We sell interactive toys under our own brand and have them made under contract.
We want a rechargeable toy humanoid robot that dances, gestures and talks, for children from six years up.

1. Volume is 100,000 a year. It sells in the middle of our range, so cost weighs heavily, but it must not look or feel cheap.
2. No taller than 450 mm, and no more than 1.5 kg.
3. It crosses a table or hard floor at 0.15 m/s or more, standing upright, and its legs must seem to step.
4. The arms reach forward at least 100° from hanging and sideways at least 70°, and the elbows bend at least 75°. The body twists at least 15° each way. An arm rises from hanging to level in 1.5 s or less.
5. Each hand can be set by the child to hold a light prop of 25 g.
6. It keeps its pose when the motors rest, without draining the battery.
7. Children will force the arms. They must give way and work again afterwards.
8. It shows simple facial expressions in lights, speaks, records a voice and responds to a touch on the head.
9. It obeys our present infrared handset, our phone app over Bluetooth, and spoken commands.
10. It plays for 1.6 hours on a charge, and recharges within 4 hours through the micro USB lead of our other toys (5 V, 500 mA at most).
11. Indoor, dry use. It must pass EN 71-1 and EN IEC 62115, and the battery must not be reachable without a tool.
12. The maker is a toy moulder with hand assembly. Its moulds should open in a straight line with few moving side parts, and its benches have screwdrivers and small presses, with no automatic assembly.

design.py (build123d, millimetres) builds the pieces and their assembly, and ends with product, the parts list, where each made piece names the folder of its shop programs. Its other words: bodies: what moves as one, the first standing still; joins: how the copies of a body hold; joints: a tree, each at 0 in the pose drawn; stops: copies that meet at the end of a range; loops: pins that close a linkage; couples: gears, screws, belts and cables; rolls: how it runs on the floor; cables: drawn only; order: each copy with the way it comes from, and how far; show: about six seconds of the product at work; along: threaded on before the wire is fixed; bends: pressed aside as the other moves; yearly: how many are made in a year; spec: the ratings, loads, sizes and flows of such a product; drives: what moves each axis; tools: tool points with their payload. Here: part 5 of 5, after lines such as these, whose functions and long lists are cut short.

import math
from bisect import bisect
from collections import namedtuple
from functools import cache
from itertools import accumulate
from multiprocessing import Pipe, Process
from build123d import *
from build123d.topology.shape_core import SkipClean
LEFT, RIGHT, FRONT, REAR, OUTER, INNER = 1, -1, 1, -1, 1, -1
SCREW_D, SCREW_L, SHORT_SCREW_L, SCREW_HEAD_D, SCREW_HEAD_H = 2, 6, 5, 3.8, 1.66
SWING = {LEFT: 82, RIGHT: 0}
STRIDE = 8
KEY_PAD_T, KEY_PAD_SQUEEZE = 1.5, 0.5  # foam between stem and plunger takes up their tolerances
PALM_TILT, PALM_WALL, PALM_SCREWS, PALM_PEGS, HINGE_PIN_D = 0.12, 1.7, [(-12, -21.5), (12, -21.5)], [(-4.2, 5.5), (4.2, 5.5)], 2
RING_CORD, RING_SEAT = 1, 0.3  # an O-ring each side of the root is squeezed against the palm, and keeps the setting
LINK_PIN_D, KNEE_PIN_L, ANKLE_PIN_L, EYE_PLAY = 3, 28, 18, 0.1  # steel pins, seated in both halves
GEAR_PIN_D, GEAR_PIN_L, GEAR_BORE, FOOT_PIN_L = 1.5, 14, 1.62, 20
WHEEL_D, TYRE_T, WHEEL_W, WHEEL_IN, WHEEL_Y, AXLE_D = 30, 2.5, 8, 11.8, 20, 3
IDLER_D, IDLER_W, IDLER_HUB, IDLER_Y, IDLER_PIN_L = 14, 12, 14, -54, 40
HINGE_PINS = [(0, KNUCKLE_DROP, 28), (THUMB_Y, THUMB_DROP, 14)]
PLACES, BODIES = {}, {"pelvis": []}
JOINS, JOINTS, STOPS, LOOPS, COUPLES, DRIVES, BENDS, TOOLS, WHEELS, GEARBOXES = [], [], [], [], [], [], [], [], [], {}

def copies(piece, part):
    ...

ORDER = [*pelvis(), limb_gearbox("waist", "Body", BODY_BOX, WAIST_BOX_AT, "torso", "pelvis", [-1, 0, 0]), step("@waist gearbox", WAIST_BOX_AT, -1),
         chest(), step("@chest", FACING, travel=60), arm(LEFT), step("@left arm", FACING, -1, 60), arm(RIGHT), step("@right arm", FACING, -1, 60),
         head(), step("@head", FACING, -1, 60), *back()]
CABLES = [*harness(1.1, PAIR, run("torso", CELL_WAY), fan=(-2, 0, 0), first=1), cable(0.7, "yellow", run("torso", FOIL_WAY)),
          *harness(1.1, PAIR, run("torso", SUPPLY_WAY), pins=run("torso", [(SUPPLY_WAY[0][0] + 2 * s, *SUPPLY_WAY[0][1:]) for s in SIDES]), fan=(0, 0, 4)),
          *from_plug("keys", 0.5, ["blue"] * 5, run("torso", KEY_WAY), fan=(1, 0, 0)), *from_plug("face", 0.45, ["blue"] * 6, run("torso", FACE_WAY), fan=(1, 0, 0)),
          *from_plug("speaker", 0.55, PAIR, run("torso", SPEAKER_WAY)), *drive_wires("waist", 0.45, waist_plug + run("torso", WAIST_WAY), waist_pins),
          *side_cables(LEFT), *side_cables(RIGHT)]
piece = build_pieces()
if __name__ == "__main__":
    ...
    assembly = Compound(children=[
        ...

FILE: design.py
        *copies("Small motor", piece["make_small_motor"]),  # Small motor
        *copies("Small rotor", piece["make_small_rotor"]),  # Small rotor
        *copies("Small worm", piece["make_small_worm"]),  # Small worm
        *copies("Elbow case base", piece["make_elbow_case_base"]),  # Elbow case base
        *copies("Elbow case lid", piece["make_elbow_case_lid"]),  # Elbow case lid
        *copies("Left ball front", piece["make_left_ball_front"]),  # Left ball front
        *copies("Left ball rear", piece["make_left_ball_rear"]),  # Left ball rear
        *copies("Shoulder stub", piece["make_shoulder_stub"]),  # Shoulder stub
        *copies("Left upper arm outer", piece["make_left_upper_arm_outer"]),  # Left upper arm outer
        *copies("Left upper arm inner", piece["make_left_upper_arm_inner"]),  # Left upper arm inner
        *copies("Left forearm outer", piece["make_left_forearm_outer"]),  # Left forearm outer
        *copies("Left forearm inner", piece["make_left_forearm_inner"]),  # Left forearm inner
        *copies("Left palm outer", piece["make_left_palm_outer"]),  # Left palm outer
        *copies("Left palm inner", piece["make_left_palm_inner"]),  # Left palm inner
        *copies("Finger back", piece["make_finger_back"]),  # Finger back
        *copies("Finger pad", piece["make_finger_pad"]),  # Finger pad
        *copies("Knuckle pin", piece["make_knuckle_pin"]),  # Knuckle pin
        *copies("Friction ring", piece["make_friction_ring"]),  # Friction ring
        *copies("Short screw", piece["make_short_screw"]),  # Short screw
        *copies("Thumb back", piece["make_thumb_back"]),  # Thumb back
        *copies("Thumb pad", piece["make_thumb_pad"]),  # Thumb pad
        *copies("Thumb pin", piece["make_thumb_pin"]),  # Thumb pin
        *copies("Right ball front", piece["make_right_ball_front"]),  # Right ball front
        *copies("Right ball rear", piece["make_right_ball_rear"]),  # Right ball rear
        *copies("Right upper arm outer", piece["make_right_upper_arm_outer"]),  # Right upper arm outer
        *copies("Right upper arm inner", piece["make_right_upper_arm_inner"]),  # Right upper arm inner
        *copies("Right forearm outer", piece["make_right_forearm_outer"]),  # Right forearm outer
        *copies("Right forearm inner", piece["make_right_forearm_inner"]),  # Right forearm inner
        *copies("Right palm outer", piece["make_right_palm_outer"]),  # Right palm outer
        *copies("Right palm inner", piece["make_right_palm_inner"]),  # Right palm inner
        *copies("Head front", piece["make_head_front"]),  # Head front
        *copies("Head rear", piece["make_head_rear"]),  # Head rear
        *copies("Visor", piece["make_visor"]),  # Visor
        *copies("LED mask", piece["make_led_mask"]),  # LED mask
        *copies("Face board", piece["make_face_board"]),  # Face board
        *copies("Neck", piece["make_neck"]),  # Neck
        *copies("Crown", piece["make_crown"]),  # Crown
        *copies("Touch foil", piece["make_touch_foil"]),  # Touch foil
        *copies("Speaker", piece["make_speaker"]),  # Speaker
        *copies("Speaker clamp", piece["make_speaker_clamp"]),  # Speaker clamp
        *copies("Left ear ring", piece["make_left_ear_ring"]),  # Left ear ring
        *copies("Left ear plate", piece["make_left_ear_plate"]),  # Left ear plate
        *copies("Right ear ring", piece["make_right_ear_ring"]),  # Right ear ring
        *copies("Right ear plate", piece["make_right_ear_plate"]),  # Right ear plate
        *copies("Torso rear", piece["make_torso_rear"]),  # Torso rear
        *copies("Waist band rear", piece["make_waist_band_rear"]),  # Waist band rear
        *copies("Backpack base", piece["make_backpack_base"]),  # Backpack base
        *copies("Backpack cover", piece["make_backpack_cover"]),  # Backpack cover
        *copies("Main board", piece["make_main_board"]),  # Main board
        *copies("Charger board", piece["make_charger_board"]),  # Charger board
        *copies("Slide switch", piece["make_slide_switch"]),  # Slide switch
        *copies("Switch knob", piece["make_switch_knob"]),  # Switch knob
        *copies("Slider", piece["make_slider"]),  # Slider
        *copies("Cell pad", piece["make_cell_pad"]),  # Cell pad
        *copies("Cell", piece["make_cell"]),  # Cell
        *copies("Cell strap", piece["make_cell_strap"]),  # Cell strap
    ])

WHITE, SILVER, BLUE, CLEAR_BLUE, GREY, BLACK, NATURAL = "#eeeeea plastic", "#b4b7bd paint", "#0a5cb8 paint", "#1b1b9c plastic", "#6c6c70 plastic", "black plastic", "#f2efe2 plastic"
POM = "acetal (POM)"
MADE = [("ABS", WHITE, ["Head front", "Head rear", "Neck", "Torso front", "Torso rear", "Backpack base", "Backpack cover", "Pelvis front", "Pelvis rear", "Speaker clamp", "Cell strap",
                        *(f"{side} ball {half}" for side in ("Left", "Right") for half in ("front", "rear")),
                        *(f"{side} {link} {half}" for side in ("Left", "Right") for link in ("forearm", "thigh", "shin", "sole") for half in ("outer", "inner"))]),
        ("ABS", SILVER, ["Left ear plate", "Right ear plate", "Foot upper left", "Foot upper right", *(f"{side} upper arm {half}" for side in ("Left", "Right") for half in ("outer", "inner"))]),
        ("ABS", BLUE, ["Crown", "Collar", "Waist band front", "Waist band rear", "Left thigh plate", "Right thigh plate", *(f"{side} palm {half}" for side in ("Left", "Right") for half in ("outer", "inner"))]),
        ("ABS", GREY, ["Finger back", "Finger pad", "Thumb back", "Thumb pad"]),
        ("ABS", "#9a9da2 plastic", [f"{kind} case {half}" for kind in ("Body", "Lift", "Elbow") for half in ("base", "lid")]),
        ("ABS", BLACK, ["LED mask"]), ("ABS", CLEAR_BLUE, ["Slider"]),
        ("PC", CLEAR_BLUE, ["Left ear ring", "Right ear ring", "Power button", "Record button"]), ("PC", "#08080a plastic", ["Visor"]),
        (POM, NATURAL, ["Large worm", "Small worm", "Spur gear", "Clutch hub", "Clutch pawl", "Shoulder stub", "Waist post", "Hip axle", "Wheel", "Idler"]),
        (POM, NATURAL, ["Foot case base", "Foot case lid"]),  # they are the bearings of the driven axle and of the ankle
        ("PA6", NATURAL, ["Worm wheel", "Motor pinion", "Axle gear"]), ("PA6-GF30", BLACK, ["Hip rocker", "Clutch wheel"]),
        (POM, BLACK, ["Knee link", "Ankle link"]), ("TPE", "#d8d8d4 rubber", ["Tyre"]), ("zinc", "zinc", ["Metal spur gear"]),
        ("cold-heading steel C10C", "nickel", ["Axle"]), ("steel C45", "nickel", ["Link rod", "Hip rod"]), ("stainless spring steel 301", "stainless steel", ["Clutch spring"]),
        ("FR4", "green", ["Main board", "Charger board", "Key board", "Face board"])]
LARGE_MOTOR = "brushed DC motor, size 130, 3.7 V 0.5 A, 9000 rpm, with knurled shaft and 100 nF suppressor"
SMALL_MOTOR = "brushed DC motor, size N30, 3.7 V 0.35 A, 10000 rpm, with knurled shaft and 100 nF suppressor"
LEAF_SWITCH = "miniature leaf switch, 16 long, normally open, 16 V 0.1 A"
TACT_SWITCH, SLIDE_SWITCH = "tact switch 6 x 6 x 4.3, 12 V 50 mA, with return dome", "slide switch OS102011MS2Q, 12 V 0.1 A, with detent"
BOUGHT = {"Screw": {"bought": f"TAPPING {SCREW_D}x{SCREW_L}"}, "Short screw": {"bought": f"TAPPING {SCREW_D}x{SHORT_SCREW_L}"},
          "Gear pin": {"bought": f"ISO2338 {GEAR_PIN_D}x{GEAR_PIN_L}"}, "Foot gear pin": {"bought": f"ISO2338 {GEAR_PIN_D}x{FOOT_PIN_L}"},
          "Idler pin": {"bought": f"ISO2338 {AXLE_D}x{IDLER_PIN_L}"},
          "Knee pin": {"bought": f"ISO2338 {LINK_PIN_D}x{KNEE_PIN_L}"}, "Ankle link pin": {"bought": f"ISO2338 {LINK_PIN_D}x{ANKLE_PIN_L}"},
          "Knuckle pin": {"bought": f"ISO2338 {HINGE_PIN_D}x{HINGE_PINS[0][2]}"}, "Thumb pin": {"bought": f"ISO2338 {HINGE_PIN_D}x{HINGE_PINS[1][2]}"},
          "Friction ring": {"bought": f"ORING {HINGE_PIN_D}x{RING_CORD}"},
          "Large motor": {"bought": LARGE_MOTOR, "finish": "zinc steel", "material": "steel", "grams": 12}, "Large rotor": {"bought": LARGE_MOTOR, "finish": "steel", "material": "steel", "grams": 5},
          "Small motor": {"bought": SMALL_MOTOR, "finish": "zinc steel", "material": "steel", "grams": 5.5}, "Small rotor": {"bought": SMALL_MOTOR, "finish": "steel", "material": "steel", "grams": 2},
          "Home switch": {"bought": LEAF_SWITCH, "finish": BLACK, "grams": 0.12}, "Switch leaf": {"bought": LEAF_SWITCH, "finish": "brass", "material": "phosphor bronze", "flexible": True},
          "Tact switch": {"bought": TACT_SWITCH, "finish": BLACK, "grams": 0.2}, "Tact plunger": {"bought": TACT_SWITCH, "finish": BLACK, "grams": 0.05},
          "Key pad": {"bought": f"self-adhesive foam dot 3 x {KEY_PAD_T}", "finish": "black foam", "material": "foam", "grams": 0.01},
          "Slide switch": {"bought": SLIDE_SWITCH, "finish": "zinc steel", "grams": 0.6}, "Switch knob": {"bought": SLIDE_SWITCH, "finish": BLACK, "grams": 0.1},
          "Speaker": {"bought": "speaker 36 mm, 8 ohm 0.5 W", "finish": "black steel", "grams": 9},
          "Touch foil": {"bought": "self-adhesive copper foil 18 x 14", "finish": "copper", "material": "copper", "grams": 0.2},
          "Cell": {"bought": "lithium polymer cell 503040, 3.7 V 600 mAh 5C, with protection circuit and thermistor", "finish": "aluminium", "grams": 13},
          "Cell pad": {"bought": "double-sided foam tape 26 x 8 x 1", "finish": "black foam", "material": "foam", "grams": 0.1}}

product = {
    "name": "Interactive toy humanoid robot",
    "yearly": 100000,
    "pieces": {**{name: {"folder": name.lower().replace(" ", "_"), "material": material, "finish": finish} for material, finish, names in MADE for name in names}, **BOUGHT},
    "bodies": BODIES,
    "joins": JOINS,
    "joints": JOINTS,
    "stops": STOPS,
    "loops": LOOPS,
    "couples": COUPLES,
    "bends": BENDS,
    "drives": DRIVES,
    "tools": TOOLS,
    # Rails: USB 5 V 0.25 A to the charger; the cell's 3.7 V, 3 A at most, through a 2 A self-resetting fuse and a transistor to the main board's
    # bridges, amplifier and sound chip, and to the face's driver; 3.3 V 0.6 A from a regulator to the controller, the memory and the key board.
    # The slide switch is the stop: it turns that transistor off, which cuts every drive.
    # Each motor has its own H-bridge of 1.5 A (AT8833), which a shunt limits to the plugs' 1 A. The controller ramps each start, runs three motors at most together,
    # gives a limb's move up when its time is over, and stops a foot whose shunt shows a stall.
    # Waist and swing motors, with their home switches: a 4-wire harness each. Lift and elbow motors, with their home switches: 4 wires each, from one
    # plug an arm, along the shoulder stub's groove. Foot motors: a pair each, through the waist post's slit, hip, knee and ankle. The switches go to the controller's inputs.
    # Dots, infrared receiver and crown sensor: 6 wires up the neck. Speaker: a pair from the amplifier. Keys and microphone: 5 wires to the sound chip.
    # Every harness is laid in with its plug on, and no plug fits another's socket.
    # Hot glue relieves each soldered lead, and each harness has a slack loop at every joint; glue, loops and plug bodies aren't drawn
    "cables": CABLES,
    "rolls": {"along": [0, -1, 0], "wheels": WHEELS},
    "order": ORDER,
    "show": [{"light": True, "seconds": 0.3},
             {"move": {"roll": 120, "left hip": -2 * STRIDE, "left swing": -70, "right swing": 80, "right elbow": 45, "left elbow": -30}, "seconds": 1.4},
             {"move": {"roll": 240, "left hip": 0, "left swing": 0, "right swing": 0, "right elbow": 0, "left elbow": 0}, "seconds": 1.4},
             {"move": {"waist": 18, "left swing": -SWING[LEFT], "left lift": 48, "right lift": 54, "right elbow": 55}, "seconds": 1.4},
             {"move": {"waist": -18, "left swing": 25, "right swing": 110, "left lift": 10, "right lift": 10}, "seconds": 1.4},
             {"move": {"waist": 0, "left swing": 0, "right swing": 0, "left lift": 0, "right lift": 0, "right elbow": 0}, "seconds": 1.2}],
    "spec": {"size": [None, None, 400], "grams": 1280, "volts": 3.7, "watts": 1.3, "run_hours": 1.6},
}
